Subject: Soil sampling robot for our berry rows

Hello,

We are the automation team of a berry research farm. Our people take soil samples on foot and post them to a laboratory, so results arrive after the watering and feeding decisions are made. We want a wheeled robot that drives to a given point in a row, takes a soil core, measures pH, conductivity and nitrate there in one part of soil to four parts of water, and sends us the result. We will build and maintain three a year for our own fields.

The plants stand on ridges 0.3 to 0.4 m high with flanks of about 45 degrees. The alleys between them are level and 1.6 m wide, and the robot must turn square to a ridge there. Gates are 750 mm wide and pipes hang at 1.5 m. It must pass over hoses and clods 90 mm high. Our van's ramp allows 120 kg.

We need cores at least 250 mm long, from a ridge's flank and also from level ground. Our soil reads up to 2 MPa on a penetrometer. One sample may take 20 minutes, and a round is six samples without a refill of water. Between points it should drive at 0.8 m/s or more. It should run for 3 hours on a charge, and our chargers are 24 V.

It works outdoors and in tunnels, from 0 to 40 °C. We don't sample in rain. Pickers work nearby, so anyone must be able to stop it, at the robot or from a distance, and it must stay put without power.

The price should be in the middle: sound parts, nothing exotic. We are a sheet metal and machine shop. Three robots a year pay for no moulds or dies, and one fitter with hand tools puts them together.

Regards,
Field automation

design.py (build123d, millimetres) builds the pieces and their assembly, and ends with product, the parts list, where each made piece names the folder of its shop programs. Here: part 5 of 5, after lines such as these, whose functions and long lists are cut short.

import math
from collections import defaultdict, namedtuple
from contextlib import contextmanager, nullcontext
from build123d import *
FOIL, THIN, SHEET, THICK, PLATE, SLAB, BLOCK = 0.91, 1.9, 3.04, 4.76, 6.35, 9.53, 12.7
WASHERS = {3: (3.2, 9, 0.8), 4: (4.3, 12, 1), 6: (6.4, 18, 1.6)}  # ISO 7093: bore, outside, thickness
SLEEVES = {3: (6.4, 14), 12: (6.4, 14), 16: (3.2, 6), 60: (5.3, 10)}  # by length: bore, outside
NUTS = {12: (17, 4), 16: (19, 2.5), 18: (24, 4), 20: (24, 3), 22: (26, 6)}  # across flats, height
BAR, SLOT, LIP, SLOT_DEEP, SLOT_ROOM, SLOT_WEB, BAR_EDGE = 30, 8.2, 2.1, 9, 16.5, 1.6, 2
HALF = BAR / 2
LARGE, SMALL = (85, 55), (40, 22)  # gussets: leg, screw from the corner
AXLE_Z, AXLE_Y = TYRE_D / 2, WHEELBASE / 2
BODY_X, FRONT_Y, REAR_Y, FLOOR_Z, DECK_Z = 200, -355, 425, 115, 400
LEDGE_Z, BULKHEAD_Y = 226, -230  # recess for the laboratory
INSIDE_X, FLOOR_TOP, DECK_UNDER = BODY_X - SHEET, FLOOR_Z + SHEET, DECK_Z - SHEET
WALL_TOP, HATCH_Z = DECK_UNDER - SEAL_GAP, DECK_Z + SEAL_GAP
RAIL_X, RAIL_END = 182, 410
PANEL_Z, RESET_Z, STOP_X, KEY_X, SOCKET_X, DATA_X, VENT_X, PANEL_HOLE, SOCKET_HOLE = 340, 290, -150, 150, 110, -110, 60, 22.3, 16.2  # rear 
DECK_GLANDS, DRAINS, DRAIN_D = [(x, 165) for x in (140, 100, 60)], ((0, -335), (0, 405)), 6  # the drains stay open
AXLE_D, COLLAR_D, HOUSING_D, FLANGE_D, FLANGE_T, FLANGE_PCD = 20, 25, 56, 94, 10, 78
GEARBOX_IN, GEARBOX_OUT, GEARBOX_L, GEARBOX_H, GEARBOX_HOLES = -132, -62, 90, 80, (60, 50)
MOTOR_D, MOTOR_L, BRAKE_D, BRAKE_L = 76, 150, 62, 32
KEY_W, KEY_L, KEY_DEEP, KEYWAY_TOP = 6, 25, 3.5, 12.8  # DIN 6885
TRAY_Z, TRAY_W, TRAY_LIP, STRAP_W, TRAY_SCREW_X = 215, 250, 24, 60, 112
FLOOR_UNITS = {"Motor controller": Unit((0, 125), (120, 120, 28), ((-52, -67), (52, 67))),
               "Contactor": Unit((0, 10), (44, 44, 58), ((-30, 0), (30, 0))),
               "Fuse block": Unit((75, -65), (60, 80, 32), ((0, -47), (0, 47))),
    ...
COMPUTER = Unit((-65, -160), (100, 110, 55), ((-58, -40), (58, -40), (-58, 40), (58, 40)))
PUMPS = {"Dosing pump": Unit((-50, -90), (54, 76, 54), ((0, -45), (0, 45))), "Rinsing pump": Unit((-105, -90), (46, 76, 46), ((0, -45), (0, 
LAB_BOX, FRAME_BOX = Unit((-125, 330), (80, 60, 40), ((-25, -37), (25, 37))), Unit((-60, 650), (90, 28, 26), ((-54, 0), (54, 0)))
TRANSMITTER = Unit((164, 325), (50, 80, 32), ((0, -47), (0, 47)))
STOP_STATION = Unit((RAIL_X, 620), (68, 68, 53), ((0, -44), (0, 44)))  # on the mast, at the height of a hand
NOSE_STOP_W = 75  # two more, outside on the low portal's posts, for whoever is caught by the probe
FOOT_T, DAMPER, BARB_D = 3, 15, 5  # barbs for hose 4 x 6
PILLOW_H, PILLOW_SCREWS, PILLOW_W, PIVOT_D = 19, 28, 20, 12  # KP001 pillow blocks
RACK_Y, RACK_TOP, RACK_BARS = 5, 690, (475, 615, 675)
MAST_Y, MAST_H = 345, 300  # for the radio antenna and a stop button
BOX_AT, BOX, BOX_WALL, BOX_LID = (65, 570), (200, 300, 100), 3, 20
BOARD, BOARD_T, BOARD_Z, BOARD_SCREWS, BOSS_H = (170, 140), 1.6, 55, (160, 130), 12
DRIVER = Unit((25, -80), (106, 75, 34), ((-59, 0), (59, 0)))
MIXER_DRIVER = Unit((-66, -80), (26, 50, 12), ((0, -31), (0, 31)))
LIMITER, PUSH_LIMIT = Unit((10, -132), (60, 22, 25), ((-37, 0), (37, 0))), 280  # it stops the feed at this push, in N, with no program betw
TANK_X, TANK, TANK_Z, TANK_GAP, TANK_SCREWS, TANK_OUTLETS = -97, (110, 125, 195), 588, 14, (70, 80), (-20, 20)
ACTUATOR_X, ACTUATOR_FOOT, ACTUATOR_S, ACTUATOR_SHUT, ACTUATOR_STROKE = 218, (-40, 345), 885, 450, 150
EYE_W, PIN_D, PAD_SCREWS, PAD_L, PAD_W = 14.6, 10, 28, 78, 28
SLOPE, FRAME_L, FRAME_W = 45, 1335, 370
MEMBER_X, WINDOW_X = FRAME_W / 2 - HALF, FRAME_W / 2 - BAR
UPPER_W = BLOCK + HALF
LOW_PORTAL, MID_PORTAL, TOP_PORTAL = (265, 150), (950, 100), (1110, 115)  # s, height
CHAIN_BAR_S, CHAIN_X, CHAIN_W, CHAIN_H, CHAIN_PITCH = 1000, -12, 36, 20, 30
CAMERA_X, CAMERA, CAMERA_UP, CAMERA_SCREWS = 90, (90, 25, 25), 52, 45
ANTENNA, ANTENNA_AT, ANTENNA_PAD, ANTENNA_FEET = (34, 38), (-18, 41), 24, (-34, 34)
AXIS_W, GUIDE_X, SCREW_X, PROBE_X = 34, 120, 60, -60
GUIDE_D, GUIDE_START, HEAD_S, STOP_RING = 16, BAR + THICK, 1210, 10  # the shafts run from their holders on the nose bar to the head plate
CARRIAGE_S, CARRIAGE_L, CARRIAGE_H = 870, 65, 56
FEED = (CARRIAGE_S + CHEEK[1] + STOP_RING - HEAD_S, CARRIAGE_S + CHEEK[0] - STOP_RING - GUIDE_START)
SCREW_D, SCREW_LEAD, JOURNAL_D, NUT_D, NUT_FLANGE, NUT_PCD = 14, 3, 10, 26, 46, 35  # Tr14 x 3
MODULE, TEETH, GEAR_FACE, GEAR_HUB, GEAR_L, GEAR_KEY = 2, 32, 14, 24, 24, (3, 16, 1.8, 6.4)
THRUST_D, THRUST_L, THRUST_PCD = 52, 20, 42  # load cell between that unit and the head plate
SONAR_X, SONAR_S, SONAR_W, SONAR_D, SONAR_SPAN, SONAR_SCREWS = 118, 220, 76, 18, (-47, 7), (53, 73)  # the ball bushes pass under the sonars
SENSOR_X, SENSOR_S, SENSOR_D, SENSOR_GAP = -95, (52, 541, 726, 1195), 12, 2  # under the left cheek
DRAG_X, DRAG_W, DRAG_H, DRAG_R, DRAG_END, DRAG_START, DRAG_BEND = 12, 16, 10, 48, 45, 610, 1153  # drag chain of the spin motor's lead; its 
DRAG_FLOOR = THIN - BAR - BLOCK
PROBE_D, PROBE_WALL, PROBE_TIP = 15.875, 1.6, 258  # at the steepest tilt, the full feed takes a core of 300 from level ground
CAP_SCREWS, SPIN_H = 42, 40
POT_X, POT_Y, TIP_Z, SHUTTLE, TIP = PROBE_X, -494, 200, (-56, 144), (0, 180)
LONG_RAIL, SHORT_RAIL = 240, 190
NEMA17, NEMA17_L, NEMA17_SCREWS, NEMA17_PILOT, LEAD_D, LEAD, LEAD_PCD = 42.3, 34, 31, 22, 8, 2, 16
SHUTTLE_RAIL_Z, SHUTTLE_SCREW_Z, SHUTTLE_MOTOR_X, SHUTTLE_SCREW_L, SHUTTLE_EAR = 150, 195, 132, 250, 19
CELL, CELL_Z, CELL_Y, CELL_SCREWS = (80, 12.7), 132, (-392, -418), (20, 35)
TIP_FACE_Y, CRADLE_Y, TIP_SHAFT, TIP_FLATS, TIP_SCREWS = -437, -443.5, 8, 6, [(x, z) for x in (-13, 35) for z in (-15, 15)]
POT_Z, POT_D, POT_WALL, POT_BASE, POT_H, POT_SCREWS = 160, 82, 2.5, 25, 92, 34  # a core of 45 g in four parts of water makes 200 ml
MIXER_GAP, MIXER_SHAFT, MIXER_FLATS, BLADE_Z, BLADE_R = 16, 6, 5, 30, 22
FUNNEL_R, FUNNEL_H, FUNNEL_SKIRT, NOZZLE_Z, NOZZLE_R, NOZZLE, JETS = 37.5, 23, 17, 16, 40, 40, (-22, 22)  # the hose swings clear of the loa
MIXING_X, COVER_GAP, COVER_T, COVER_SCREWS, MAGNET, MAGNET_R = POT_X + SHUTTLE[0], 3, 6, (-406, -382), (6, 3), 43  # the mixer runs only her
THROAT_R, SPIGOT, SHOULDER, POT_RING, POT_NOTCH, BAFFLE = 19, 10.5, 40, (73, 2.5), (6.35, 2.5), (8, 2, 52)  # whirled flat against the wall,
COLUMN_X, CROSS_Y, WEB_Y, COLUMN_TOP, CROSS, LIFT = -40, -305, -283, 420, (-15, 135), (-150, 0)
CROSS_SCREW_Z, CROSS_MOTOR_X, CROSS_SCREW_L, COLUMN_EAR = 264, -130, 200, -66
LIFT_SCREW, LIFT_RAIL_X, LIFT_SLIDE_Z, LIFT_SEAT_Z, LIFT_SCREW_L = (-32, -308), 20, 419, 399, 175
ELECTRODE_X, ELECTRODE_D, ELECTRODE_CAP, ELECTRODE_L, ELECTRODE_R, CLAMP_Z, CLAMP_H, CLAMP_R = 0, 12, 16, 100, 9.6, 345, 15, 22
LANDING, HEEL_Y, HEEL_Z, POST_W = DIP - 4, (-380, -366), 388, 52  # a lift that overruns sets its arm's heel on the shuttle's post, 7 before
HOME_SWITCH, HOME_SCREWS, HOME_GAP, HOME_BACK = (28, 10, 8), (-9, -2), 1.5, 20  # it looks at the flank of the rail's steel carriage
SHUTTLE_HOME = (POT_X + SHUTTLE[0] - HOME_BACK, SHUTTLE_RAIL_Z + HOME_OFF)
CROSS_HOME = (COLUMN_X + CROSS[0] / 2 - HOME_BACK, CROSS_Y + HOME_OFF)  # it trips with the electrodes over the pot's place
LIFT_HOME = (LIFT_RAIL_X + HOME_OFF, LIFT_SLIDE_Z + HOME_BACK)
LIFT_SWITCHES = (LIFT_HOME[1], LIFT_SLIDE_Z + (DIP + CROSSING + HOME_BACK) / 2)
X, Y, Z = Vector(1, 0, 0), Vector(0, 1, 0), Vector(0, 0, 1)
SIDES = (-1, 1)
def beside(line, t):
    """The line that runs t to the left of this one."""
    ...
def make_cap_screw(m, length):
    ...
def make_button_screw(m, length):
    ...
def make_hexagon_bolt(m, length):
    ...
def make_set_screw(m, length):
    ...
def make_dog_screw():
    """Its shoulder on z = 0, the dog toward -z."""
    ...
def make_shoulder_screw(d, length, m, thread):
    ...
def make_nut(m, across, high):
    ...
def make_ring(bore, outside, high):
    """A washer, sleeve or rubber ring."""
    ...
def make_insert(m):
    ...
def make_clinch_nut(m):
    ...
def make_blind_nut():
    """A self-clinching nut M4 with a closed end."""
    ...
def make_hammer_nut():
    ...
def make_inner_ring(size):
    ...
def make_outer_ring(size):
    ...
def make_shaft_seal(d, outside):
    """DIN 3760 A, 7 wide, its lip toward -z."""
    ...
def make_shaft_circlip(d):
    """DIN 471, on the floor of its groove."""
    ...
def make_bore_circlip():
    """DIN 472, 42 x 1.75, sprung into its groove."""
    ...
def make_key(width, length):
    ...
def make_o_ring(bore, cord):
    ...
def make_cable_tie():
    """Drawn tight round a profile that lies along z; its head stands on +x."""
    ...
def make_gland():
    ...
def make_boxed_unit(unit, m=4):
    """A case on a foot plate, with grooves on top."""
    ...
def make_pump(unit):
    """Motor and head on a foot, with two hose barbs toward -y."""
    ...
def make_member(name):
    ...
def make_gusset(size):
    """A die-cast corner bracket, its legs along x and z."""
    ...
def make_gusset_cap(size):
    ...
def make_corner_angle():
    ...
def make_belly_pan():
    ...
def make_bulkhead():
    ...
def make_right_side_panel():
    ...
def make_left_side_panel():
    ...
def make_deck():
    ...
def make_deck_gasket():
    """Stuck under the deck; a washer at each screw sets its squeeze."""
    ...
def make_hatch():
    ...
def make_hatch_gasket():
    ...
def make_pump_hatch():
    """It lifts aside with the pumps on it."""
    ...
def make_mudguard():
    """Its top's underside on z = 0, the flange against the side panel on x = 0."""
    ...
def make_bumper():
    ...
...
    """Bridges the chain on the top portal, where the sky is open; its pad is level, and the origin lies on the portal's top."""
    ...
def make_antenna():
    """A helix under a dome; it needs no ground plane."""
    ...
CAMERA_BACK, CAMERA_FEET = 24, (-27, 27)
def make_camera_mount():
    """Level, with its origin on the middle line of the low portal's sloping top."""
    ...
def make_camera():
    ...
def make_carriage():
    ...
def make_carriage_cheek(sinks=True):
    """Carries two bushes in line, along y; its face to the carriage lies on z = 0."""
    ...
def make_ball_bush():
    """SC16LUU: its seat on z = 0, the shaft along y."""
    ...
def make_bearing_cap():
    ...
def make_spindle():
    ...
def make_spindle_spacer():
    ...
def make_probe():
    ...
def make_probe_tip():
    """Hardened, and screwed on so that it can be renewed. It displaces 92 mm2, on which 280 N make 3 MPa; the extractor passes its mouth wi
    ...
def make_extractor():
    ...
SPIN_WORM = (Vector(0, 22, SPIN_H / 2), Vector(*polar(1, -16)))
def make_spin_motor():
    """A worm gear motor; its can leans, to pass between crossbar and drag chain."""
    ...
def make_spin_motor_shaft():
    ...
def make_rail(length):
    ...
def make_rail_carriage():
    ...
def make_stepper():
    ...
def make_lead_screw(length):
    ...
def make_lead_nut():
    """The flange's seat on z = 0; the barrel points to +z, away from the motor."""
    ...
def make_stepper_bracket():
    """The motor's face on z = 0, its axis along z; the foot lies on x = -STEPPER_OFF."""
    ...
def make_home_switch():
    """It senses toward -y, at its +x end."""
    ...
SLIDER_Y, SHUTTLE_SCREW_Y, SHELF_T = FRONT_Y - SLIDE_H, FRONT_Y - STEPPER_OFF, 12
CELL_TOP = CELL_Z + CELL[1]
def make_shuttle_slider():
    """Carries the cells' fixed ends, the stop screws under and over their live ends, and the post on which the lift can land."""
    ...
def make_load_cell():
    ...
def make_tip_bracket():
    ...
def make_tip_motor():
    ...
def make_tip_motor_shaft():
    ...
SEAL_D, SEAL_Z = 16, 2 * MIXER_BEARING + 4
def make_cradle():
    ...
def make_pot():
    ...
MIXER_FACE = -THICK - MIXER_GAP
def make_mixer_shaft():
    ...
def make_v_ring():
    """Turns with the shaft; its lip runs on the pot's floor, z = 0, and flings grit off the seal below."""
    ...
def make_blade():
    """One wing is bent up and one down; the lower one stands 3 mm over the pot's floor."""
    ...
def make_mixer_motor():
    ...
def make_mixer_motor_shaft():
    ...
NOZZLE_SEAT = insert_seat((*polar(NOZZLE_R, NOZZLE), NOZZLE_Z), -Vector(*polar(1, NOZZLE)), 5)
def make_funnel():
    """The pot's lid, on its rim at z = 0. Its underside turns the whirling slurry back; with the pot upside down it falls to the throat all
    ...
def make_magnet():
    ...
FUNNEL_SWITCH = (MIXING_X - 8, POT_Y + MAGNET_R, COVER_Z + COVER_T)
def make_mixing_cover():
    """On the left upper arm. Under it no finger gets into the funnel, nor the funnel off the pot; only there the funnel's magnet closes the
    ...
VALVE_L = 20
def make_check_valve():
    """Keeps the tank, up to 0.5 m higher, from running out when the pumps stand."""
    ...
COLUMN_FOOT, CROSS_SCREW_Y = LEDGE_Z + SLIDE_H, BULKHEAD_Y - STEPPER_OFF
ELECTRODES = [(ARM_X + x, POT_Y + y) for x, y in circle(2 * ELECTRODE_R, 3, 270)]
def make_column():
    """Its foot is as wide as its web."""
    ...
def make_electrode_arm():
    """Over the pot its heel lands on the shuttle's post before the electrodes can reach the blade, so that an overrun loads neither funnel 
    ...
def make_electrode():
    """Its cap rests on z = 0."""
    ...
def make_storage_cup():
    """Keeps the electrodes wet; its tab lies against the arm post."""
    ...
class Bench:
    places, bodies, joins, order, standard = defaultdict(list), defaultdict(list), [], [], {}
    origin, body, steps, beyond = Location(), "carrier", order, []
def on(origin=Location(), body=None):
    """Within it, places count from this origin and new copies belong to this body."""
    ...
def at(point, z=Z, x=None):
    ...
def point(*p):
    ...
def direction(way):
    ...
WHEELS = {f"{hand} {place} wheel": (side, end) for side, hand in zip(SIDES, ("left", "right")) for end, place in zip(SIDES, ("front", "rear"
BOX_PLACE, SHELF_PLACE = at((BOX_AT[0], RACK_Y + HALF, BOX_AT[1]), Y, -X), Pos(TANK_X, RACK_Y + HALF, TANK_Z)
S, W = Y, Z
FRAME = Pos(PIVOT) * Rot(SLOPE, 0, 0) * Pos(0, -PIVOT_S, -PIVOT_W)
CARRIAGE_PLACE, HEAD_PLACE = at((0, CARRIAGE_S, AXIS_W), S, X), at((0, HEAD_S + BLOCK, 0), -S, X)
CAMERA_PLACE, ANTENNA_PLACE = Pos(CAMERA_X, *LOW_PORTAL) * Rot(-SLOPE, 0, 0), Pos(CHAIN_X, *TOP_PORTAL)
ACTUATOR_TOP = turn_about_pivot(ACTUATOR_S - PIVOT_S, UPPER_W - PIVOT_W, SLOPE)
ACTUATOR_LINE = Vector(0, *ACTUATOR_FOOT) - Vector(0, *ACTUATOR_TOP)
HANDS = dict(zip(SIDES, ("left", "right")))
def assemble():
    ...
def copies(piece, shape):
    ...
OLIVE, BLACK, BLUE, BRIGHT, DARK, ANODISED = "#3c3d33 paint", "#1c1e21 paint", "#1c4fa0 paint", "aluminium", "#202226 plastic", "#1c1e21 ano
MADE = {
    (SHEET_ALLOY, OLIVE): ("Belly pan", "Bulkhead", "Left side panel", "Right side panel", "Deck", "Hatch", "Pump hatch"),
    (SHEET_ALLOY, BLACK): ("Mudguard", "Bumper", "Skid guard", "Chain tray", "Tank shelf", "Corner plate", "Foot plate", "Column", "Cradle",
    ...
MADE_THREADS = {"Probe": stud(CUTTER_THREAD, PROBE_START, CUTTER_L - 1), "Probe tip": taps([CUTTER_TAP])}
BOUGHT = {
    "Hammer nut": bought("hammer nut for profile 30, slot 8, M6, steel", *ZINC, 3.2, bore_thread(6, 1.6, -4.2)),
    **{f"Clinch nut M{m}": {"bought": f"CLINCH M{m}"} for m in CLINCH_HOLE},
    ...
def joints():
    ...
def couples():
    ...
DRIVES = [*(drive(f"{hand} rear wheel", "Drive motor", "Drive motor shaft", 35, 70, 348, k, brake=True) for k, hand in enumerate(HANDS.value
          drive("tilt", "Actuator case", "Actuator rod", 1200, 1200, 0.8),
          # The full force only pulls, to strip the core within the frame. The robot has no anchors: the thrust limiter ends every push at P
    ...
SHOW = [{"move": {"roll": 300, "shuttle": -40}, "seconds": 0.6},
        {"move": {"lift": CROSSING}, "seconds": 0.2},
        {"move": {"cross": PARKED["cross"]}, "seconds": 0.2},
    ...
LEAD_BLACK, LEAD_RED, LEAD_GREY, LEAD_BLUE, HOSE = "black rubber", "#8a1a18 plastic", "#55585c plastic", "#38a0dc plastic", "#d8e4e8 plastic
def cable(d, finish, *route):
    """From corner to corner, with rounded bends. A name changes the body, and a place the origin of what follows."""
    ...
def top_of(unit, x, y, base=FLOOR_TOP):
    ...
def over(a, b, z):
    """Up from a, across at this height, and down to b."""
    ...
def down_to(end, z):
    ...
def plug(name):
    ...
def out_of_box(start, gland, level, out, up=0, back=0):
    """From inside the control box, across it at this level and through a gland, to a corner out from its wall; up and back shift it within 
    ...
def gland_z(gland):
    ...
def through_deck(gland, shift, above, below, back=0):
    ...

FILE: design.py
def tub_cables():
    controller, contactor, fuses, converter, guard, relay, receiver = FLOOR_UNITS.values()
    computer, motor_x, panel = FLOOR_TOP + DAMPER, BODY_X + (GEARBOX_IN + GEARBOX_OUT) / 2, REAR_Y - 48
    minus, plus = [(x, AXLE_Y + y - 6, TRAY_Z + SHEET + z + 4) for x, y, z in BATTERY_POSTS]
    mast, station = RAIL_X - 28, (RAIL_X - 20, MAST_Y + 45, STOP_STATION.at[1] - STOP_STATION.size[1] / 2)
    return [
        cable(6, LEAD_RED, plus, (plus[0], 205, plus[2]), (20, 140, 300), *down_to(top_of(fuses, 0, 32), 300)),
        cable(6, LEAD_BLACK, minus, (minus[0], 170, minus[2]), (-20, 100, 285), *down_to(top_of(fuses, -22, 20), 285)),
        cable(6, LEAD_RED, *over(top_of(fuses, -22, 5), top_of(guard, 10, 0), 185)),
        cable(6, LEAD_RED, *over(top_of(guard, -10, 15), top_of(contactor, -12, -12), 205)),
        cable(6, LEAD_RED, *over(top_of(contactor, -12, 12), top_of(controller, -12, -40), 205)),
        cable(6, LEAD_BLACK, *over(top_of(fuses, -12, 32), top_of(controller, 30, -40), 185)),
        cable(4, LEAD_RED, *over(top_of(contactor, 12, 12), top_of(fuses, 10, 8), 212)),
        cable(4, LEAD_RED, *over(top_of(guard, 10, -15), top_of(fuses, -22, -10), 180)),
        *(cable(8, LEAD_BLACK, *over(top_of(controller, 25 * side, 40), (side * motor_x, 130, AXLE_Z + MOTOR_D / 2), 245)) for side in SIDES),
        *(cable(5, LEAD_GREY, *over(top_of(controller, 50 * side, -30), (side * motor_x, 75, AXLE_Z + BRAKE_D / 2), 220)) for side in SIDES),
        cable(5, LEAD_GREY, *over(top_of(fuses, 0, -32), top_of(converter, 0, 18), 178)),
        cable(5, LEAD_GREY, *over(top_of(converter, -20, -10), top_of(COMPUTER, 35, -20, computer), 215)),
        cable(4, LEAD_GREY, *over(top_of(COMPUTER, 40, 45, computer), top_of(controller, 10, -50), 225)),
        cable(5, LEAD_GREY, (SOCKET_X, REAR_Y - 20, PANEL_Z), (SOCKET_X, 230, PANEL_Z), (120, 165, PANEL_Z), *down_to(top_of(fuses, 22, 0), PANEL_Z)),
        cable(4, LEAD_RED, (KEY_X, panel, PANEL_Z), (KEY_X, -60, PANEL_Z), *down_to(top_of(guard, -10, -22), PANEL_Z)),
        cable(5, LEAD_RED, (STOP_X, panel, PANEL_Z), (STOP_X, 100, PANEL_Z), *down_to(top_of(relay, -14, 10), PANEL_Z)),
        cable(4, LEAD_RED, (STOP_X, panel, RESET_Z), (STOP_X, 140, RESET_Z), *down_to(top_of(relay, -8, 30), RESET_Z)),
        cable(5, LEAD_RED, station, (*station[:2], 446), (station[0], 205, 446), *through_deck(0, 2.5, 446, 362), *down_to(top_of(relay, 8, 30), 362)),
        cable(4, LEAD_RED, *over(top_of(relay, 14, 15), top_of(contactor, 8, -12), 215)),
        cable(4, LEAD_RED, *over(top_of(fuses, -22, -30), top_of(relay, 14, -25), 240)),
        cable(3, LEAD_GREY, *over(top_of(relay, -14, -25), top_of(COMPUTER, -40, 40, computer), 205)),
        cable(5, LEAD_RED, *over(top_of(receiver, -20, 10), top_of(relay, 14, 0), 255)),
        cable(4, LEAD_GREY, *over(top_of(receiver, -25, -12), top_of(COMPUTER, 40, 0, computer), 265)),
        cable(5, LEAD_GREY, (DATA_X, REAR_Y - 20, PANEL_Z), (DATA_X, 200, PANEL_Z), (DATA_X, 150, 322), *down_to(top_of(COMPUTER, DATA_X - COMPUTER.at[0], 20, computer), 322)),
        *(cable(3, LEAD_BLACK, (mast, MAST_Y + 4 * k, DECK_Z + BAR + MAST_H + 11), (mast, MAST_Y + 4 * k, 458 - 4 * k), (mast, 205, 458 - 4 * k), *through_deck(0, x, 458 - 4 * k, 315 - 5 * k, y), *down_to(end, 315 - 5 * k))
          for k, x, y, end in ((-1, -1.5, -4, top_of(COMPUTER, 20, 20, computer)), (0, -4, 0, top_of(COMPUTER, 30, 10, computer)), (1, -1.5, 4, top_of(receiver, 25, 0)))),
    ]


def rack_cables():
    fuses, bosses = FLOOR_UNITS["Fuse block"], BOX_WALL + BOSS_H
    behind, ahead = DECK_GLANDS[0][1], RACK_Y - HALF - 6

    def to_laboratory(d, start, gland, level, z):
        """Along the left deck rail, one on top of the other, and down into the terminal box."""
        x, y = LAB_BOX.at[0] - 35, BULKHEAD_Y + DECK_Z - z - 7
        return cable(d, LEAD_GREY, *out_of_box(start, gland, level, BOX_AT[0] - BOX[0] / 2 - x), (x, 0, z), (x, y, z), (x, y, LAB_BOX.at[1] + LAB_BOX.size[1] / 2))

    found = [
        cable(7, LEAD_BLACK, *out_of_box(plug("supply"), "supply", 80, 55), (220, behind, gland_z("supply")), *through_deck(1, 0, gland_z("supply"), 275), *down_to(top_of(fuses, 22, 20), 275)),
        cable(4, LEAD_GREY, *out_of_box(plug("link"), "link and pumps", 70, 50, back=3), (215, behind, gland_z("link and pumps")), *through_deck(2, 2.5, gland_z("link and pumps"), 330),
              *down_to(top_of(COMPUTER, 10, 45, FLOOR_TOP + DAMPER), 330)),
        to_laboratory(9, plug("laboratory"), "laboratory", 60, 411),
        to_laboratory(7, plug("instruments"), "instruments", 86, 419.5),
        to_laboratory(6, top_of(MIXER_DRIVER, 0, -15, bosses), "mixer", 76, 426.5),
        cable(5, LEAD_GREY, BOX_PLACE, *over(plug("feed driver"), top_of(DRIVER, -45, 25, bosses), 68)),
        cable(4, LEAD_GREY, BOX_PLACE, *over(plug("mixer driver"), top_of(MIXER_DRIVER, 0, 15, bosses), 44)),
        cable(3, LEAD_GREY, BOX_PLACE, *over(tuple(Vector(plug("frame")) - X * 8), top_of(LIMITER, -22, 0, bosses), 58)),
        cable(3, LEAD_GREY, BOX_PLACE, *over(top_of(LIMITER, 15, 0, bosses), top_of(DRIVER, 0, -20, bosses), 66)),
    ]
    for (name, unit), up in zip(PUMPS.items(), SIDES):
        end, z = (unit.at[0], unit.at[1] + unit.size[1] / 2, HATCH_Z + THIN + unit.size[0] / 2), gland_z("link and pumps") + 2.5 * up
        found.append(cable(3, LEAD_BLACK, *out_of_box(plug(name.lower()), "link and pumps", 84 + 4 * up, 40, 2.5 * up, -2.5), (205, ahead, z), (150, ahead, z), (100, ahead, end[2]), (end[0], ahead, end[2]), end))
    across = [(211, ahead - 3, gland_z("left actuator")), (80, ahead - 5, RACK_BARS[0]), (-210, ahead - 5, RACK_BARS[0]), (-210, 90, 435)]  # it ends in a loop for the tilt
    for (side, hand), slack in zip(HANDS.items(), (across, [(ACTUATOR_X + 14, 60, 515)])):
        found.append(cable(6, LEAD_BLACK, *out_of_box(plug(f"{hand} actuator"), f"{hand} actuator", 72, 49 + 3 * side), *slack, (side * (ACTUATOR_X + 10), 25 - 20 * side, 545),
                           f"{hand} actuator case", at((side * ACTUATOR_X, *ACTUATOR_TOP), ACTUATOR_LINE, -X), (0, ACTUATOR_OFF, ACTUATOR_HEAD[1] + 150), (0, ACTUATOR_OFF, ACTUATOR_HEAD[1] + 100)))
    return found


def frame_cables():
    x, s = FRAME_BOX.at
    low, high, under = s - FRAME_BOX.size[1] / 2, s + FRAME_BOX.size[1] / 2, -BAR - FRAME_BOX.size[2]
    duct = [(p.X, p.Y, r + CHAIN_H / 2) for p, r in zip(beside(CHAIN_PATH, CHAIN_H / 2 + 1)[1:-1], CHAIN_RADII)][::-1]
    between, slot, sonar = WINDOW_X - 6, WINDOW_X + 5, SONAR_S - SONAR_SPAN[0] + 6
    behind, stop_top, stop_x = LOW_PORTAL[0] + 20, NOSE_STOP_W + STOP_STATION.size[1] / 2, FRAME_W / 2 + 22  # the nose's stop buttons lie in series

    def through_chain(lane):
        inside = CHAIN_UNDER - CHAIN_H / 2 - 1
        return [(lane, 880, -50), (lane, 950, inside), *((lane, *corner) for corner in duct[:-1]), (lane, CHAIN_START + 84, duct[-1][1]), (lane, CHAIN_START + 50, LOW_PORTAL[1] - 22)]

    def to_right_member(lane, along, w):
        return ["frame", FRAME, (lane, low, w), (lane, along, w), (between, along, w), (between, along, UPPER_W)]

    def sensor(k, *way):
        return cable(3, LEAD_BLACK, "frame", FRAME, *way, (SENSOR_X, SENSOR_S[k], -66), (SENSOR_X, SENSOR_S[k], SENSOR_SPAN[0] - BAR - 6))

    camera = (CAMERA_X + CAMERA[0] / 2, *tuple((FRAME * CAMERA_PLACE * Pos(0, CAMERA_BACK - 10, CAMERA_UP + CAMERA[2] / 2)).position)[1:])
    coax, antenna = CHAIN_X + 8, ANTENNA_PLACE.position + Vector(ANTENNA_SEAT["at"]) - Vector(ANTENNA_SEAT["along"]) * 5 + X * (ANTENNA[0] / 2)
    lower, upper, turn = DRAG_FLOOR + DRAG_H / 2, DRAG_FLOOR + DRAG_H / 2 + 2 * DRAG_R, DRAG_BEND + DRAG_R
    drag = [(DRAG_X, DRAG_START + DRAG_END, lower), (DRAG_X, turn, lower, DRAG_R), (DRAG_X, turn, upper, DRAG_R), "carriage", (DRAG_X, CARRIAGE_S + CARRIAGE_L, upper)]
    spin = (CARRIAGE_PLACE * Pos(PROBE_X, 0, CARRIAGE_L) * Pos(SPIN_WORM[0] + SPIN_WORM[1] * 42)).position
    return [
        cable(9, LEAD_GREY, *out_of_box(plug("frame"), "frame", 46, 65), (-100, -45, gland_z("frame")), (-90, -55, 490), (-70, -135, 490), "frame", FRAME, (x, s, under - 60), (x, s, under)),
        cable(6, LEAD_BLACK, *out_of_box(top_of(DRIVER, -10, 10, BOX_WALL + BOSS_H), "feed", 76, 52), (-87, -22, gland_z("feed")), (34, -50, 520), (34, -65, 470), (34, -130, 470),
              "frame", FRAME, (34, s, -110), (34, s + 60, -25), (34, 930, -25), (SCREW_X, 990, -25), (SCREW_X, HEAD_S - 136, -25)),
        cable(3, LEAD_RED, "frame", FRAME, (CHAIN_X - 8, high, -50), *through_chain(CHAIN_X - 8), (-60, 330, 100), (-SONAR_X, 345, 80), (-SONAR_X, 315, SONAR_W), (-SONAR_X, sonar, SONAR_W)),
        cable(3, LEAD_RED, *to_right_member(-40, 612, -50), (slot, 596, UPPER_W), (slot, 530, UPPER_W), (between, 510, UPPER_W), (between, 495, 60), (215, 480, 62, 40), (235, 380, 95, 50), (150, 345, 85), (SONAR_X, 320, SONAR_W), (SONAR_X, sonar, SONAR_W)),
        cable(4, LEAD_BLACK, *to_right_member(-20, 620, -50), (slot, 660, UPPER_W), (slot, 985, UPPER_W), (180, 980, 85), (150, 960.5, 85),
              (100, 960.5, 85), (SCREW_X, 1010, 77), (SCREW_X, HEAD_S - 5, 77), (SCREW_X, HEAD_S - 5, AXIS_W + THRUST_D / 2)),
        sensor(0, (-100, low, -40), (-100, 618, -40), (-106, 595, -HALF), (-117, 570, -HALF), (-117, 175, -HALF), (-106, 150, -HALF), (-106, 95, -HALF), (-102, 78, -66)),
        sensor(1, (-72, low, -38), (-72, SENSOR_S[1], -38), (-72, SENSOR_S[1], -66)),
        sensor(2, (-78, high, -48), (-78, 685, -48)),
        sensor(3, (-34, high, -44), (-34, 700, -44), (-34, 740, -HALF), (-34, 1050, -HALF), (-60, 1150, -66)),
        cable(4, LEAD_BLUE, *down_to(top_of(COMPUTER, -5, 45, FLOOR_TOP + DAMPER), 348)[::-1], *through_deck(2, -2.5, 445, 348)[::-1], (20, 150, 445), (20, 150, 410), (20, -35, 410), (5, -60, 490), (CHAIN_X, -125, 490), "frame", FRAME,
              (CHAIN_X, s, under - 45), (CHAIN_X, s + 70, -50), *through_chain(CHAIN_X), (60, 340, 105), (110, 440, 85, 30), (175, 480, 80, 45), (200, 400, 120, 80), Location(), (camera[0] + 45, *camera[1:], 30), camera),
        cable(3, LEAD_BLACK, *down_to(top_of(COMPUTER, -15, 45, FLOOR_TOP + DAMPER), 356)[::-1], *through_deck(2, 0, 451, 356, 4.2)[::-1], (26, 140, 451), (26, 140, 410), (26, -35, 410), (11, -60, 490), (coax, -125, 490), "frame", FRAME,
              (coax, s, under - 45), (coax, s + 70, -50), *through_chain(coax)[:4], (coax, TOP_PORTAL[0] + 72, 115), (coax, TOP_PORTAL[0] + 32, 102), (20, TOP_PORTAL[0] + 24, 102), (20, TOP_PORTAL[0] + 24, antenna.Z),
              (20, antenna.Y, antenna.Z), tuple(antenna)),
        cable(4, LEAD_RED, *down_to(top_of(FLOOR_UNITS["Safety relay"], 0, -10), 374)[::-1], *through_deck(2, 0, 445, 374, -4.2)[::-1], (32, 144, 445), (32, 144, 410), (32, -35, 410), (17, -60, 490), (4, -125, 490), "frame", FRAME,
              (4, s, under - 45), (4, s + 70, -50), *through_chain(CHAIN_X + 12.5), (stop_x + 20, behind, stop_top + 29), (stop_x + 20, behind, stop_top)),
        cable(4, LEAD_RED, "frame", FRAME, *over((-stop_x, behind, stop_top), (stop_x, behind, stop_top), stop_top + 17)),
        cable(DRAG_H, DARK, "frame", FRAME, *drag),
        cable(5, LEAD_BLACK, "frame", FRAME, (-30, low, -37), (-30, DRAG_START - 22, -37), (DRAG_X, DRAG_START - 22, lower + 1.3), (DRAG_X, DRAG_START + 18, lower + 1.3), *drag,
              (DRAG_X, CARRIAGE_S + 35, upper + 1.3), (DRAG_X, CARRIAGE_S - 20, upper + 1.3), (spin.X, CARRIAGE_S - 20, 66), (spin.X, spin.Y, 66), (spin.X, spin.Y, spin.Z + SPIN_H / 2)),
    ]

def laboratory_cables():
    x, z = LAB_BOX.at
    front, top, right = BULKHEAD_Y - LAB_BOX.size[2], z + LAB_BOX.size[1] / 2, x + LAB_BOX.size[0] / 2
    motor_x, ledge = SHUTTLE_MOTOR_X + NEMA17_L / 2, LEDGE_Z + 5

    def to_ledge(k):
        lane, y = x - 6 - 5 * k, -327 - 5 * k
        return [(lane, front, z - 10), (lane, y, z - 10), (lane, y, ledge)], y

    def to_shuttle(k):
        """A flat loop that rolls over the shuttle's stroke, under the electrode arm."""
        way, y = to_ledge(k)
        return [*way, (20 - 5 * k, y, ledge), "shuttle", (20 - 5 * k, -410 + 5 * k, ledge)]

    def to_column(k):
        """A loop that hangs behind the column."""
        y = -238 - 5 * k
        return [(right - 28, y, top), (right - 28, y, top + 22), (25, y, top + 22), (25, y, 295), "column", (-28, y - 12, 295)]

    lift = (COLUMN_X + LIFT_SCREW[0] + NEMA17 / 2, LIFT_SCREW[1] + 12, COLUMN_TOP + NEMA17_L / 2)
    switch_x, meter_x, meter_top = COLUMN_X + LIFT_HOME[0], TRANSMITTER.at[0], TRANSMITTER.at[1] + TRANSMITTER.size[1] / 2
    electrodes = [(COLUMN_X + a, b, CLAMP_Z + CLAMP_H + 23) for a, b in ELECTRODES]
    reed = tuple(Vector(FUNNEL_SWITCH) + Vector(-HOME_SWITCH[0] / 2, 0, HOME_SWITCH[2] / 2))
    way, y = to_ledge(0)
    beside_pot = (POT_X + 75, -447)  # the mixer's lead hangs on the side that its motor swings through; the funnel takes the other
    return [
        cable(4, LEAD_BLACK, (x - LAB_BOX.size[0] / 2, CROSS_SCREW_Y, z), (-188, CROSS_SCREW_Y, z), (-188, CROSS_SCREW_Y, CROSS_SCREW_Z + 12), (CROSS_MOTOR_X - NEMA17_L, CROSS_SCREW_Y, CROSS_SCREW_Z + 12)),
        cable(2.5, LEAD_BLACK, (x, front, z - 22), (x, CROSS_HOME[1], z - 22), (x, CROSS_HOME[1], LEDGE_Z + 4), (CROSS_HOME[0] - HOME_SWITCH[0] / 2, CROSS_HOME[1], LEDGE_Z + 4)),
        cable(2.5, LEAD_BLACK, (x - 32, front, z - 10), (x - 32, FRONT_Y - 4, z - 10), (x - 32, FRONT_Y - 4, 215), (SHUTTLE_HOME[0] - 12, FRONT_Y - 4, 195), (SHUTTLE_HOME[0] - 12, FRONT_Y - 4, SHUTTLE_HOME[1] + HOME_SWITCH[1] / 2)),
        cable(2.5, LEAD_BLACK, (x - 25, front, z + 10), (x - 25, -330, z + 10), (x - 25, -385, 305), (reed[0] - 5, -400, reed[2]), (reed[0] - 5, *reed[1:]), reed),
        cable(4, LEAD_BLACK, *way, (motor_x, y, ledge), *down_to((motor_x, SHUTTLE_SCREW_Y, SHUTTLE_SCREW_Z + NEMA17 / 2), ledge)),
        cable(4, LEAD_BLACK, *to_shuttle(2), (POT_X + 35, -405, ledge + 2), *down_to((POT_X + 10, TIP_FACE_Y + 16.5, TIP_Z + 20), ledge + 2)),
        cable(4, LEAD_BLACK, *to_shuttle(1), (*beside_pot, ledge), (*beside_pot, 150), "pot", (POT_X + 5, POT_Y + 44, POT_Z + MIXER_FACE - 15), (POT_X, POT_Y + 18, POT_Z + MIXER_FACE - 15)),
        *(cable(2.5, LEAD_GREY, *to_shuttle(4 - k), (POT_X - 5, -390 - 5 * k, ledge - 4), *down_to((POT_X - sum(CELL_SCREWS) / 2, y, CELL_TOP), ledge - 8)) for k, y in enumerate(CELL_Y)),
        cable(4, LEAD_BLACK, *to_column(0), (-28, -250, lift[2] + 34), (-34, lift[1], lift[2] + 34), (-34, lift[1], lift[2]), lift),
        cable(2.5, LEAD_BLACK, *to_column(1), (-22, -255, 425), (switch_x, -258, 468), *down_to((switch_x, WEB_Y - 4, LIFT_SWITCHES[0] + HOME_SWITCH[0] / 2), 468)),
        cable(2.5, LEAD_BLACK, *to_column(2), (-22, -262, 420), (switch_x + 13, -266, 420), (switch_x + 13, WEB_Y - 4, 420), (switch_x + 13, WEB_Y - 4, 398), (switch_x, WEB_Y - 4, 380), (switch_x, WEB_Y - 4, LIFT_SWITCHES[1] + HOME_SWITCH[0] / 2)),
        cable(4, LEAD_GREY, *over((right - 40, BULKHEAD_Y - 6, top), (meter_x - 18, BULKHEAD_Y - 6, meter_top), top + 32)),
        *(cable(2.5, LEAD_GREY, (meter_x + 12 * (k - 1), BULKHEAD_Y - 22, meter_top), (meter_x + 12 * (k - 1), BULKHEAD_Y - 22, 450 + 4 * k), "column", (16 + 3 * k, -270, 450 + 4 * k), (16 + 3 * k, -320, 450),
                "electrode arm", (16 + 3 * k, -440, 393), *down_to(end, 393)) for k, end in enumerate(electrodes)),
    ]


def onto_valve(seat):
    return [tuple(Vector(seat["at"]) - Vector(seat["along"]) * out) for out in (VALVE_L + 30, VALVE_L)]


def hoses():
    """The dose goes to the head of the chute, in a loop that gives with the tilt; the rinse goes to the funnel, in a loop that gives with shuttle and tip."""
    found, past_post, low = [], MIXING_X - POST_W / 2 - 6, LEDGE_Z + 20
    ways = ([(-10, -215, 441), (-10, -190, 485), "frame", FRAME * Pos(PROBE_X, 0), *onto_valve(FLUSH_SEAT)],
            [(-117, -260, 420), (-117, -325, 410), (past_post, -358, low), (past_post, -402, low), "pot", Pos(POT_X, POT_Y, POT_Z + POT_H), (69, 98, NOZZLE_Z), *onto_valve(NOZZLE_SEAT)])
    for unit, outlet, lane, turn, way in zip(PUMPS.values(), TANK_OUTLETS[::-1], (2, -160), (-215, -195), ways):
        d, length, _ = unit.size
        start = (TANK_X + outlet, RACK_Y + HALF + TANK_GAP + TANK[1] / 2, TANK_Z - 16)
        inlet, delivery = sorted(((unit.at[0] + side * d / 3, unit.at[1] - length / 2 - 10, HATCH_Z + THIN + d * 0.7) for side in SIDES), key=lambda p: abs(p[0] - lane))
        found += [cable(6, HOSE, start, (*start[:2], 520), (start[0], -25, 505), (lane, -110, 450 + d - 40), (lane, -170, inlet[2] + 4), (inlet[0], -170, inlet[2]), inlet),
                  cable(6, HOSE, delivery, (delivery[0], turn, delivery[2]), *way)]
    return found


def cables():
    return tub_cables() + rack_cables() + frame_cables() + laboratory_cables() + hoses()


if __name__ == "__main__":
    assemble()
    assembly = Compound(children=[
        *copies("Belly pan", make_belly_pan()),  # Belly pan
        *copies("Bulkhead", make_bulkhead()),  # Bulkhead
        *copies("Left side panel", make_left_side_panel()),  # Left side panel
        *copies("Right side panel", make_right_side_panel()),  # Right side panel
        *copies("Bumper", make_bumper()),  # Bumper
        *copies("Stepper bracket", make_stepper_bracket()),  # Stepper bracket
        *copies("Column", make_column()),  # Column
        *copies("Electrode arm", make_electrode_arm()),  # Electrode arm
        *copies("Shuttle slider", make_shuttle_slider()),  # Shuttle slider
        *copies("Tip bracket", make_tip_bracket()),  # Tip bracket
        *copies("Cradle", make_cradle()),  # Cradle
        *copies("Pot", make_pot()),  # Pot
        *copies("Mixer shaft", make_mixer_shaft()),  # Mixer shaft
        *copies("Blade", make_blade()),  # Blade
        *copies("Funnel", make_funnel()),  # Funnel
        *copies("Upper arm", make_member("Upper arm")),  # Upper arm
        *copies("Arm post", make_member("Arm post")),  # Arm post
        *copies("Lower arm", make_member("Lower arm")),  # Lower arm
        *copies("Left outrigger", make_member("Left outrigger")),  # Left outrigger
        *copies("Right outrigger", make_member("Right outrigger")),  # Right outrigger
        *copies("Skid guard", make_skid_guard()),  # Skid guard
        *copies("Storage cup", make_storage_cup()),  # Storage cup
        *copies("Mixing cover", make_mixing_cover()),  # Mixing cover
        *copies("Bearing housing", make_bearing_housing()),  # Bearing housing
        *copies("Axle spacer", make_axle_spacer()),  # Axle spacer
        *copies("Front axle", make_front_axle()),  # Front axle
        *copies("Nut ring", make_nut_ring()),  # Nut ring
        *copies("Hub", make_hub()),  # Hub
        *copies("Axle end plate", make_axle_end_plate()),  # Axle end plate
        *copies("Rear axle", make_rear_axle()),  # Rear axle
        *copies("Jack block", make_jack_block()),  # Jack block
        *copies("Motor bracket", make_motor_bracket()),  # Motor bracket
        *copies("Battery tray", make_battery_tray()),  # Battery tray
        *copies("Battery strap", make_battery_strap()),  # Battery strap
        *copies("Deck", make_deck()),  # Deck
        *copies("Deck gasket", make_deck_gasket()),  # Deck gasket
        *copies("Hatch", make_hatch()),  # Hatch
        *copies("Hatch gasket", make_hatch_gasket()),  # Hatch gasket
        *copies("Pump hatch", make_pump_hatch()),  # Pump hatch
        *copies("Deck rail", make_member("Deck rail")),  # Deck rail
        *copies("Rack post", make_member("Rack post")),  # Rack post
        *copies("Rack bar", make_member("Rack bar")),  # Rack bar
        *copies("Antenna mast", make_member("Antenna mast")),  # Antenna mast
        *copies("Module board", make_module_board()),  # Module board
        *copies("Tank shelf", make_tank_shelf()),  # Tank shelf
        *copies("Rest plate", make_rest_plate()),  # Rest plate
        *copies("Rest bar", make_member("Rest bar")),  # Rest bar
        *copies("Actuator pad", make_actuator_pad()),  # Actuator pad
        *copies("Mudguard", make_mudguard()),  # Mudguard
        *copies("Crossbar", make_member("Crossbar")),  # Crossbar
        *copies("Inner member", make_member("Inner member")),  # Inner member
        *copies("Main member", make_member("Main member")),  # Main member
        *copies("Pivot lug", make_pivot_lug()),  # Pivot lug
        *copies("Chain tray", make_chain_tray()),  # Chain tray
        *copies("Head plate", make_head_plate()),  # Head plate
        *copies("Low portal post", make_member("Low portal post")),  # Low portal post
        *copies("Shaft holder", make_shaft_holder()),  # Shaft holder
        *copies("Left sonar bracket", make_left_sonar_bracket()),  # Left sonar bracket
        *copies("Right sonar bracket", make_right_sonar_bracket()),  # Right sonar bracket
        *copies("Carriage", make_carriage()),  # Carriage
        *copies("Carriage cheek", make_carriage_cheek()),  # Carriage cheek
        *copies("Spindle", make_spindle()),  # Spindle
        *copies("Spindle spacer", make_spindle_spacer()),  # Spindle spacer
        *copies("Bearing cap", make_bearing_cap()),  # Bearing cap
        *copies("Probe", make_probe()),  # Probe
        *copies("Probe tip", make_probe_tip()),  # Probe tip
        *copies("Extractor", make_extractor()),  # Extractor
        *copies("Extractor bridge", make_extractor_bridge()),  # Extractor bridge
        *copies("Feed gear", make_feed_gear()),  # Feed gear
        *copies("Feed spacer", make_feed_spacer()),  # Feed spacer
        *copies("Gear end plate", make_gear_end_plate()),  # Gear end plate
        *copies("Gear guard", make_gear_guard()),  # Gear guard
        *copies("Mitred bar", make_member("Mitred bar")),  # Mitred bar
        *copies("Nose bar", make_member("Nose bar")),  # Nose bar
        *copies("Screw foot", make_screw_foot()),  # Screw foot
        *copies("Probe steady", make_probe_steady()),  # Probe steady
        *copies("Corner plate", make_corner_plate()),  # Corner plate
        *copies("Nose leg", make_member("Nose leg")),  # Nose leg
        *copies("Foot plate", make_foot_plate()),  # Foot plate
        *copies("Corner angle", make_corner_angle()),  # Corner angle
        *copies("Top portal post", make_member("Top portal post")),  # Top portal post
        *copies("Member spacer", make_member_spacer()),  # Member spacer
        *copies("Upper member", make_member("Upper member")),  # Upper member
        *copies("Actuator block", make_actuator_block()),  # Actuator block
        *copies("Middle portal post", make_member("Middle portal post")),  # Middle portal post
        *copies("Cross tie", make_member("Cross tie")),  # Cross tie
        *copies("Chain saddle", make_chain_saddle()),  # Chain saddle
        *copies("Camera mount", make_camera_mount()),  # Camera mount
        *copies("Antenna mount", make_antenna_mount()),  # Antenna mount
        *copies("Chute", make_chute()),  # Chute
        *copies("Sensor bracket", make_sensor_bracket()),  # Sensor bracket
        *copies("Clinch nut M4", make_clinch_nut(4)),  # Clinch nut M4
        *copies("Clinch nut M6", make_clinch_nut(6)),  # Clinch nut M6
        *copies("Blind nut M4", make_blind_nut()),  # Blind nut M4
        *copies("Short rail", make_rail(SHORT_RAIL)),  # Short rail
        *copies("Short rail carriage", make_rail_carriage()),  # Short rail carriage
        *copies("Home switch", make_home_switch()),  # Home switch
        *copies("Funnel switch", make_home_switch()),  # Funnel switch
        *copies("Cross motor", make_stepper()),  # Cross motor
        *copies("Cross screw", make_lead_screw(CROSS_SCREW_L)),  # Cross screw
        *copies("Cross nut", make_lead_nut()),  # Cross nut
        *copies("Laboratory terminal box", make_boxed_unit(LAB_BOX)),  # Laboratory terminal box
        *copies("Electrode transmitter", make_boxed_unit(TRANSMITTER)),  # Electrode transmitter
        *copies("Electrode", make_electrode()),  # Electrode
        *copies("Insert M3", make_insert(3)),  # Insert M3
        *copies("Insert M4", make_insert(4)),  # Insert M4
        *copies("Lift motor", make_stepper()),  # Lift motor
        *copies("Lift screw", make_lead_screw(LIFT_SCREW_L)),  # Lift screw
        *copies("Lift nut", make_lead_nut()),  # Lift nut
        *copies("Long rail", make_rail(LONG_RAIL)),  # Long rail
        *copies("Long rail carriage", make_rail_carriage()),  # Long rail carriage
        *copies("Shuttle motor", make_stepper()),  # Shuttle motor
        *copies("Shuttle screw", make_lead_screw(SHUTTLE_SCREW_L)),  # Shuttle screw
        *copies("Shuttle nut", make_lead_nut()),  # Shuttle nut
        *copies("Load cell", make_load_cell()),  # Load cell
        *copies("Tip motor", make_tip_motor()),  # Tip motor
        *copies("Tip motor shaft", make_tip_motor_shaft()),  # Tip motor shaft
        *copies("Large washer M4", make_ring(*WASHERS[4])),  # Large washer M4
        *copies("Mixer seal", make_shaft_seal(MIXER_SHAFT, SEAL_D)),  # Mixer seal
        *copies("Mixer V-ring", make_v_ring()),  # Mixer V-ring
        *copies("Funnel seal", make_o_ring(*POT_RING)),  # Funnel seal
        *copies("Bearing 626 outer ring", make_outer_ring("626")),  # Bearing 626 outer ring
        *copies("Bearing 626 inner ring", make_inner_ring("626")),  # Bearing 626 inner ring
        *copies("Large washer M3", make_ring(*WASHERS[3])),  # Large washer M3
        *copies("Insert M5", make_insert(5)),  # Insert M5
        *copies("Check valve", make_check_valve()),  # Check valve
        *copies("Magnet", make_magnet()),  # Magnet
        *copies("Sleeve 16", make_ring(*SLEEVES[16], 16)),  # Sleeve 16
        *copies("Mixer motor", make_mixer_motor()),  # Mixer motor
        *copies("Mixer motor shaft", make_mixer_motor_shaft()),  # Mixer motor shaft
        *copies("Hammer nut", make_hammer_nut()),  # Hammer nut
        *copies("Pillow block", make_pillow_block()),  # Pillow block
        *copies("Pillow block insert", make_pillow_insert()),  # Pillow block insert
        *copies("Large washer M6", make_ring(*WASHERS[6])),  # Large washer M6
        *copies("Bearing 6004 outer ring", make_outer_ring("6004")),  # Bearing 6004 outer ring
        *copies("Bearing 6004 inner ring", make_inner_ring("6004")),  # Bearing 6004 inner ring
        *copies("Bore circlip", make_bore_circlip()),  # Bore circlip
        *copies("Axle seal", make_shaft_seal(COLLAR_D, BEARING_D)),  # Axle seal
        *copies("Axle key", make_key(KEY_W, KEY_L)),  # Axle key
        *copies("Pulley", make_pulley(True)),  # Pulley
        *copies("Plain pulley", make_pulley(False)),  # Plain pulley
        *copies("Drive belt", make_belt()),  # Drive belt
        *copies("Drive motor", make_drive_motor()),  # Drive motor
        *copies("Drive motor shaft", make_drive_motor_shaft()),  # Drive motor shaft
        *copies("Motor controller", make_boxed_unit(FLOOR_UNITS["Motor controller"])),  # Motor controller
        *copies("Contactor", make_boxed_unit(FLOOR_UNITS["Contactor"])),  # Contactor
        *copies("Fuse block", make_boxed_unit(FLOOR_UNITS["Fuse block"])),  # Fuse block
        *copies("Converter", make_boxed_unit(FLOOR_UNITS["Converter"])),  # Converter
        *copies("Battery guard", make_boxed_unit(FLOOR_UNITS["Battery guard"])),  # Battery guard
        *copies("Safety relay", make_boxed_unit(FLOOR_UNITS["Safety relay"])),  # Safety relay
        *copies("Stop receiver", make_boxed_unit(FLOOR_UNITS["Stop receiver"])),  # Stop receiver
        *copies("Damper", make_damper()),  # Damper
        *copies("Computer", make_boxed_unit(COMPUTER)),  # Computer
        *copies("Lock nut M4", make_nut(4, 7, 5)),  # Lock nut M4
        *copies("Stop button", make_panel_body(22, 11, 48)),  # Stop button
        *copies("Stop button head", make_stop_head()),  # Stop button head
        *copies("Reset button", make_panel_body(22, 11, 48)),  # Reset button
        *copies("Vent plug", make_panel_body(20, 7, 16)),  # Vent plug
        *copies("Stop station", make_stop_station()),  # Stop station
        *copies("Stop station head", make_stop_head()),  # Stop station head
        *copies("Panel nut M22", make_nut(22, *NUTS[22])),  # Panel nut M22
        *copies("Key switch", make_panel_body(22, 14, 48)),  # Key switch
        *copies("Switch key", make_switch_key()),  # Switch key
        *copies("Charging socket", make_panel_body(16, 5, 20)),  # Charging socket
        *copies("Data socket", make_panel_body(16, 5, 20)),  # Data socket
        *copies("Panel nut M16", make_nut(16, *NUTS[16])),  # Panel nut M16
        *copies("Battery", make_battery()),  # Battery
        *copies("Terminal boot", make_terminal_boot()),  # Terminal boot
        *copies("Battery pad", make_battery_pad()),  # Battery pad
        *copies("Dosing pump", make_pump(PUMPS["Dosing pump"])),  # Dosing pump
        *copies("Rinsing pump", make_pump(PUMPS["Rinsing pump"])),  # Rinsing pump
        *copies("Small gusset", make_gusset(SMALL)),  # Small gusset
        *copies("Small gusset cap", make_gusset_cap(SMALL)),  # Small gusset cap
        *copies("Antenna", make_antenna()),  # Antenna
        *copies("Radio antenna", make_radio_antenna()),  # Radio antenna
        *copies("Control box", make_control_box()),  # Control box
        *copies("Sealing washer", make_ring(*WASHERS[6])),  # Sealing washer
        *copies("Cable gland", make_gland()),  # Cable gland
        *copies("Panel nut M20", make_nut(20, *NUTS[20])),  # Panel nut M20
        *copies("Feed driver", make_boxed_unit(DRIVER)),  # Feed driver
        *copies("Mixer driver", make_boxed_unit(MIXER_DRIVER)),  # Mixer driver
        *copies("Thrust limiter", make_boxed_unit(LIMITER)),  # Thrust limiter
        *copies("Control box lid", make_control_box_lid()),  # Control box lid
        *copies("Tank", make_tank()),  # Tank
        *copies("Sleeve 3", make_ring(*SLEEVES[3], 3)),  # Sleeve 3
        *copies("Buffer", make_buffer()),  # Buffer
        *copies("Rim", make_rim()),  # Rim
        *copies("Tyre", make_tyre()),  # Tyre
        *copies("Sleeve 12", make_ring(*SLEEVES[12], 12)),  # Sleeve 12
        *copies("Large gusset", make_gusset(LARGE)),  # Large gusset
        *copies("Large gusset cap", make_gusset_cap(LARGE)),  # Large gusset cap
        *copies("Shaft circlip", make_shaft_circlip(AXLE_D)),  # Shaft circlip
        *copies("Screw circlip", make_shaft_circlip(JOURNAL_D)),  # Screw circlip
        *copies("Spin motor", make_spin_motor()),  # Spin motor
        *copies("Spin motor shaft", make_spin_motor_shaft()),  # Spin motor shaft
        *copies("Dog screw", make_dog_screw()),  # Dog screw
        *copies("Drag chain end", make_drag_chain_end()),  # Drag chain end
        *copies("Sleeve 60", make_ring(*SLEEVES[60], 60)),  # Sleeve 60
        *copies("Thrust cell", make_thrust_cell()),  # Thrust cell
        *copies("Ball bush", make_ball_bush()),  # Ball bush
        *copies("Guide shaft", make_guide_shaft()),  # Guide shaft
        *copies("Stop ring", make_ring(GUIDE_D - 0.5, 28, STOP_RING)),  # Stop ring
        *copies("Sonar", make_barrel(SONAR_D, *SONAR_SPAN)),  # Sonar
        *copies("Sonar face", make_sonar_face()),  # Sonar face
        *copies("Sensor nut M18", make_nut(18, *NUTS[18])),  # Sensor nut M18
        *copies("Screw support", make_screw_support()),  # Screw support
        *copies("Screw support rings", make_screw_support_rings()),  # Screw support rings
        *copies("Feed screw", make_feed_screw()),  # Feed screw
        *copies("Feed nut", make_feed_nut()),  # Feed nut
        *copies("Gear key", make_key(*GEAR_KEY[:2])),  # Gear key
        *copies("Bearing 6800 outer ring", make_outer_ring("6800")),  # Bearing 6800 outer ring
        *copies("Bearing 6800 inner ring", make_inner_ring("6800")),  # Bearing 6800 inner ring
        *copies("Feed motor", make_feed_motor()),  # Feed motor
        *copies("Feed motor shaft", make_feed_motor_shaft()),  # Feed motor shaft
        *copies("Cable chain", make_cable_chain()),  # Cable chain
        *copies("Cable tie", make_cable_tie()),  # Cable tie
        *copies("Camera", make_camera()),  # Camera
        *copies("Frame terminal box", make_boxed_unit(FRAME_BOX, 6)),  # Frame terminal box
        *copies("Stroke sensor", make_barrel(SENSOR_D, *SENSOR_SPAN)),  # Stroke sensor
        *copies("Sensor nut M12", make_nut(12, *NUTS[12])),  # Sensor nut M12
        *copies("Pivot screw", make_shoulder_screw(PIVOT_D, PILLOW_W, 10, 16)),  # Pivot screw
        *copies("Actuator case", make_actuator_case()),  # Actuator case
        *copies("Actuator rod", make_actuator_rod()),  # Actuator rod
        *copies("Actuator pin", make_shoulder_screw(PIN_D, 16, 8, 13)),  # Actuator pin
        *copies("Button screw M3x6, nylon patch", make_button_screw(3, 6)),  # Button screw M3x6, nylon patch
        *copies("Button screw M3x8, nylon patch", make_button_screw(3, 8)),  # Button screw M3x8, nylon patch
        *copies("Button screw M3x10, nylon patch", make_button_screw(3, 10)),  # Button screw M3x10, nylon patch
        *copies("Button screw M3x12, nylon patch", make_button_screw(3, 12)),  # Button screw M3x12, nylon patch
        *copies("Button screw M4x6, nylon patch", make_button_screw(4, 6)),  # Button screw M4x6, nylon patch
        *copies("Button screw M4x8, nylon patch", make_button_screw(4, 8)),  # Button screw M4x8, nylon patch
        *copies("Button screw M4x12, nylon patch", make_button_screw(4, 12)),  # Button screw M4x12, nylon patch
        *copies("Button screw M6x10, nylon patch", make_button_screw(6, 10)),  # Button screw M6x10, nylon patch
        *copies("Button screw M6x12, nylon patch", make_button_screw(6, 12)),  # Button screw M6x12, nylon patch
        *copies("Button screw M6x16, nylon patch", make_button_screw(6, 16)),  # Button screw M6x16, nylon patch
        *copies("Button screw M6x20, nylon patch", make_button_screw(6, 20)),  # Button screw M6x20, nylon patch
        *copies("Button screw M8x20, nylon patch", make_button_screw(8, 20)),  # Button screw M8x20, nylon patch
        *copies("Button screw M8x25, nylon patch", make_button_screw(8, 25)),  # Button screw M8x25, nylon patch
        *copies("Cap screw M3x8", make_cap_screw(3, 8)),  # Cap screw M3x8
        *copies("Cap screw M3x10", make_cap_screw(3, 10)),  # Cap screw M3x10
        *copies("Cap screw M3x30", make_cap_screw(3, 30)),  # Cap screw M3x30
        *copies("Cap screw M4x8", make_cap_screw(4, 8)),  # Cap screw M4x8
        *copies("Cap screw M4x12", make_cap_screw(4, 12)),  # Cap screw M4x12
        *copies("Cap screw M4x16", make_cap_screw(4, 16)),  # Cap screw M4x16
        *copies("Cap screw M4x20", make_cap_screw(4, 20)),  # Cap screw M4x20
        *copies("Cap screw M4x30", make_cap_screw(4, 30)),  # Cap screw M4x30
        *copies("Cap screw M4x40", make_cap_screw(4, 40)),  # Cap screw M4x40
        *copies("Cap screw M5x10", make_cap_screw(5, 10)),  # Cap screw M5x10
        *copies("Cap screw M5x16", make_cap_screw(5, 16)),  # Cap screw M5x16
        *copies("Cap screw M5x20", make_cap_screw(5, 20)),  # Cap screw M5x20
        *copies("Cap screw M5x80", make_cap_screw(5, 80)),  # Cap screw M5x80
        *copies("Cap screw M6x12", make_cap_screw(6, 12)),  # Cap screw M6x12
        *copies("Cap screw M6x16", make_cap_screw(6, 16)),  # Cap screw M6x16
        *copies("Cap screw M6x20", make_cap_screw(6, 20)),  # Cap screw M6x20
        *copies("Cap screw M6x25", make_cap_screw(6, 25)),  # Cap screw M6x25
        *copies("Cap screw M6x35", make_cap_screw(6, 35)),  # Cap screw M6x35
        *copies("Cap screw M6x40", make_cap_screw(6, 40)),  # Cap screw M6x40
        *copies("Cap screw M6x55", make_cap_screw(6, 55)),  # Cap screw M6x55
        *copies("Cap screw M8x12, nylon patch", make_cap_screw(8, 12)),  # Cap screw M8x12, nylon patch
        *copies("Cap screw M8x30", make_cap_screw(8, 30)),  # Cap screw M8x30
        *copies("Cap screw M8x40", make_cap_screw(8, 40)),  # Cap screw M8x40
        *copies("Cap screw M8x70", make_cap_screw(8, 70)),  # Cap screw M8x70
        *copies("Hexagon bolt M6x12, nylon patch", make_hexagon_bolt(6, 12)),  # Hexagon bolt M6x12, nylon patch
        *copies("Hexagon bolt M6x40, nylon patch", make_hexagon_bolt(6, 40)),  # Hexagon bolt M6x40, nylon patch

        *copies("Set screw M3x3, nylon patch", make_set_screw(3, 3)),  # Set screw M3x3, nylon patch
        *copies("Set screw M3x6, nylon patch", make_set_screw(3, 6)),  # Set screw M3x6, nylon patch
        *copies("Set screw M4x12, nylon patch", make_set_screw(4, 12)),  # Set screw M4x12, nylon patch
    ])
    with on(FRAME):
        probe_tip, downhill = point(PROBE_X, PROBE_TIP, AXIS_W), direction(-S)
    product = {
        "name": "Gari soil sampling robot",
        "yearly": 3,
        "pieces": {**{name: {"folder": name.lower().replace(" ", "_"), "material": material, "finish": finish, **({"threads": MADE_THREADS[name]} if name in MADE_THREADS else {})}
                      for (material, finish), names in MADE.items() for name in names}, **BOUGHT, **Bench.standard},
        "bodies": dict(Bench.bodies),
        "joins": Bench.joins,
        "joints": joints(),
        "loops": [{"between": [f"{hand} actuator rod", "carrier"], "at": [side * ACTUATOR_X, *ACTUATOR_FOOT], "axis": [1, 0, 0]} for side, hand in HANDS.items()],
        "couples": couples(),
        "stops": [{"joint": "feed", "at": FEED[1], "between": ["Ball bush-1", "Stop ring-1"]}, {"joint": "feed", "at": FEED[0], "between": ["Ball bush-2", "Stop ring-2"]}],
        "rolls": {"along": [0, -1, 0], "wheels": [[wheel, f"Tyre-{k}"] for k, wheel in enumerate(WHEELS, 1)]},
        "digs": ["Probe-1", "Probe tip-1"],
        "drives": DRIVES,
        "tools": [{"on": "Probe tip-1", "at": probe_tip, "payload_kg": 0.1}, {"on": "Pot-1", "at": [POT_X, POT_Y, TIP_Z], "payload_kg": 0.25}],
        # Rails
        #   24 V 60 A   battery, through the main fuse; only the charging socket (10 A way) lies ahead of the battery guard
        #   24 V 60 A   battery guard: on while the key is on and the battery is over 21 V; it feeds all that follows
        #   24 V 50 A   drives: behind the contactor. All four stop buttons and the radio stop receiver lie in both channels of the safety relay, which feeds the coil,
        #               watches the mirror contact, tells the computer, and closes again only when the reset button is pressed
        #   24 V 15 A   module board, from the drives' rail through a way of the fuse block (7 mm cable), so that a stop cuts the sampler too
        #   12 V 10 A   converter, ahead of the contactor: computer
        #   5 V 1 A     module board's converter: controller, load cells, tip angle sensor, the actuators' potentiometers
        #   24 V 0.5 A  module board's fused branch: sonars, stroke sensors, thrust cell and limiter, home switches, electrode transmitter
        # Motors, each with its driver and cable
        #   wheels, 2 x 24 V 15 A, 30 A peak                  motor controller, 2 x 30 A; an 8 mm cable each; 4 mm data cable to the computer
        #   their spring brakes, 2 x 0.5 A, and encoders      the controller's brake outputs and encoder inputs; a 5 mm cable each; without power they hold
        #   feed, stepper 3 A                                 feed driver, 4.2 A, set to 1 A; 6 mm cable
        #   spin, 2.5 A                                       two half bridges on the board, with current sense; 9 mm frame cable, terminal box, 5 mm lead in the drag chain
        #   tilt, 2 x 3 A, with potentiometers                two half bridges each, and analogue inputs; a 6 mm cable each
        #   shuttle, cross and lift, steppers 1.2 A           three modules on the board, 1.5 A; 9 mm laboratory cable, terminal box, 4 mm leads
        #   tip, 0.6 A, with angle sensor                     bridge on the board, 1.5 A, and an analogue input; laboratory and instrument cable, 4 mm lead
        #   mixer, 3.3 A                                      mixer driver, 10 A; 6 mm cable, terminal box, 4 mm lead
        #   dosing and rinsing pump, 0.5 A each               low-side switches on the board; a 3 mm cable each
        #   Lead screws, actuators and the small worms lock themselves.
        # Sensors, each with its input and cable
        #   2 sonars, thrust cell, 4 stroke sensors           analogue and digital inputs; 3 and 4 mm leads, frame terminal box, frame cable
        #   thrust limiter                                    supply and the thrust cell's signal from the frame plug; its contact in the feed driver's downhill limit input; 3 mm leads
        #   4 home switches, 2 load cells                     digital inputs, bridge amplifier; 2.5 mm leads, terminal box, 7 mm screened instrument cable
        #   3 electrodes                                      2.5 mm coaxial leads to the isolated transmitter, whose RS-485 goes through the instrument cable
        #   funnel switch                                     the mixer driver's enable input, with no program between; 2.5 mm lead, terminal box, two cores of the mixer's cable
        #   camera, satellite antenna, module board           computer; 4 mm USB cable and 3 mm coaxial cable through the chain, 4 mm RS-485 cable
        # Links to the outside
        #   missions, corrections and results                 the computer's LTE and Wi-Fi, a 3 mm coaxial cable each to the radio antenna; 5 mm Ethernet cable to the data socket
        #   stop and drive by hand, from a distance           stop receiver, 3 mm coaxial cable to the radio antenna; 5 mm cable with its supply and contacts to the safety relay, 4 mm data cable to the computer
        "cables": cables(),
        "order": Bench.order,
        "show": SHOW,
        "spec": {"grams": 105000,
                 "volts": 24, "run_hours": 3, "use": "outdoor", "celsius": [0, 40],
                 "loads": [{"on": "Probe tip-1", "newtons": 720, "way": [-c for c in downhill], "at": probe_tip}]},
    }
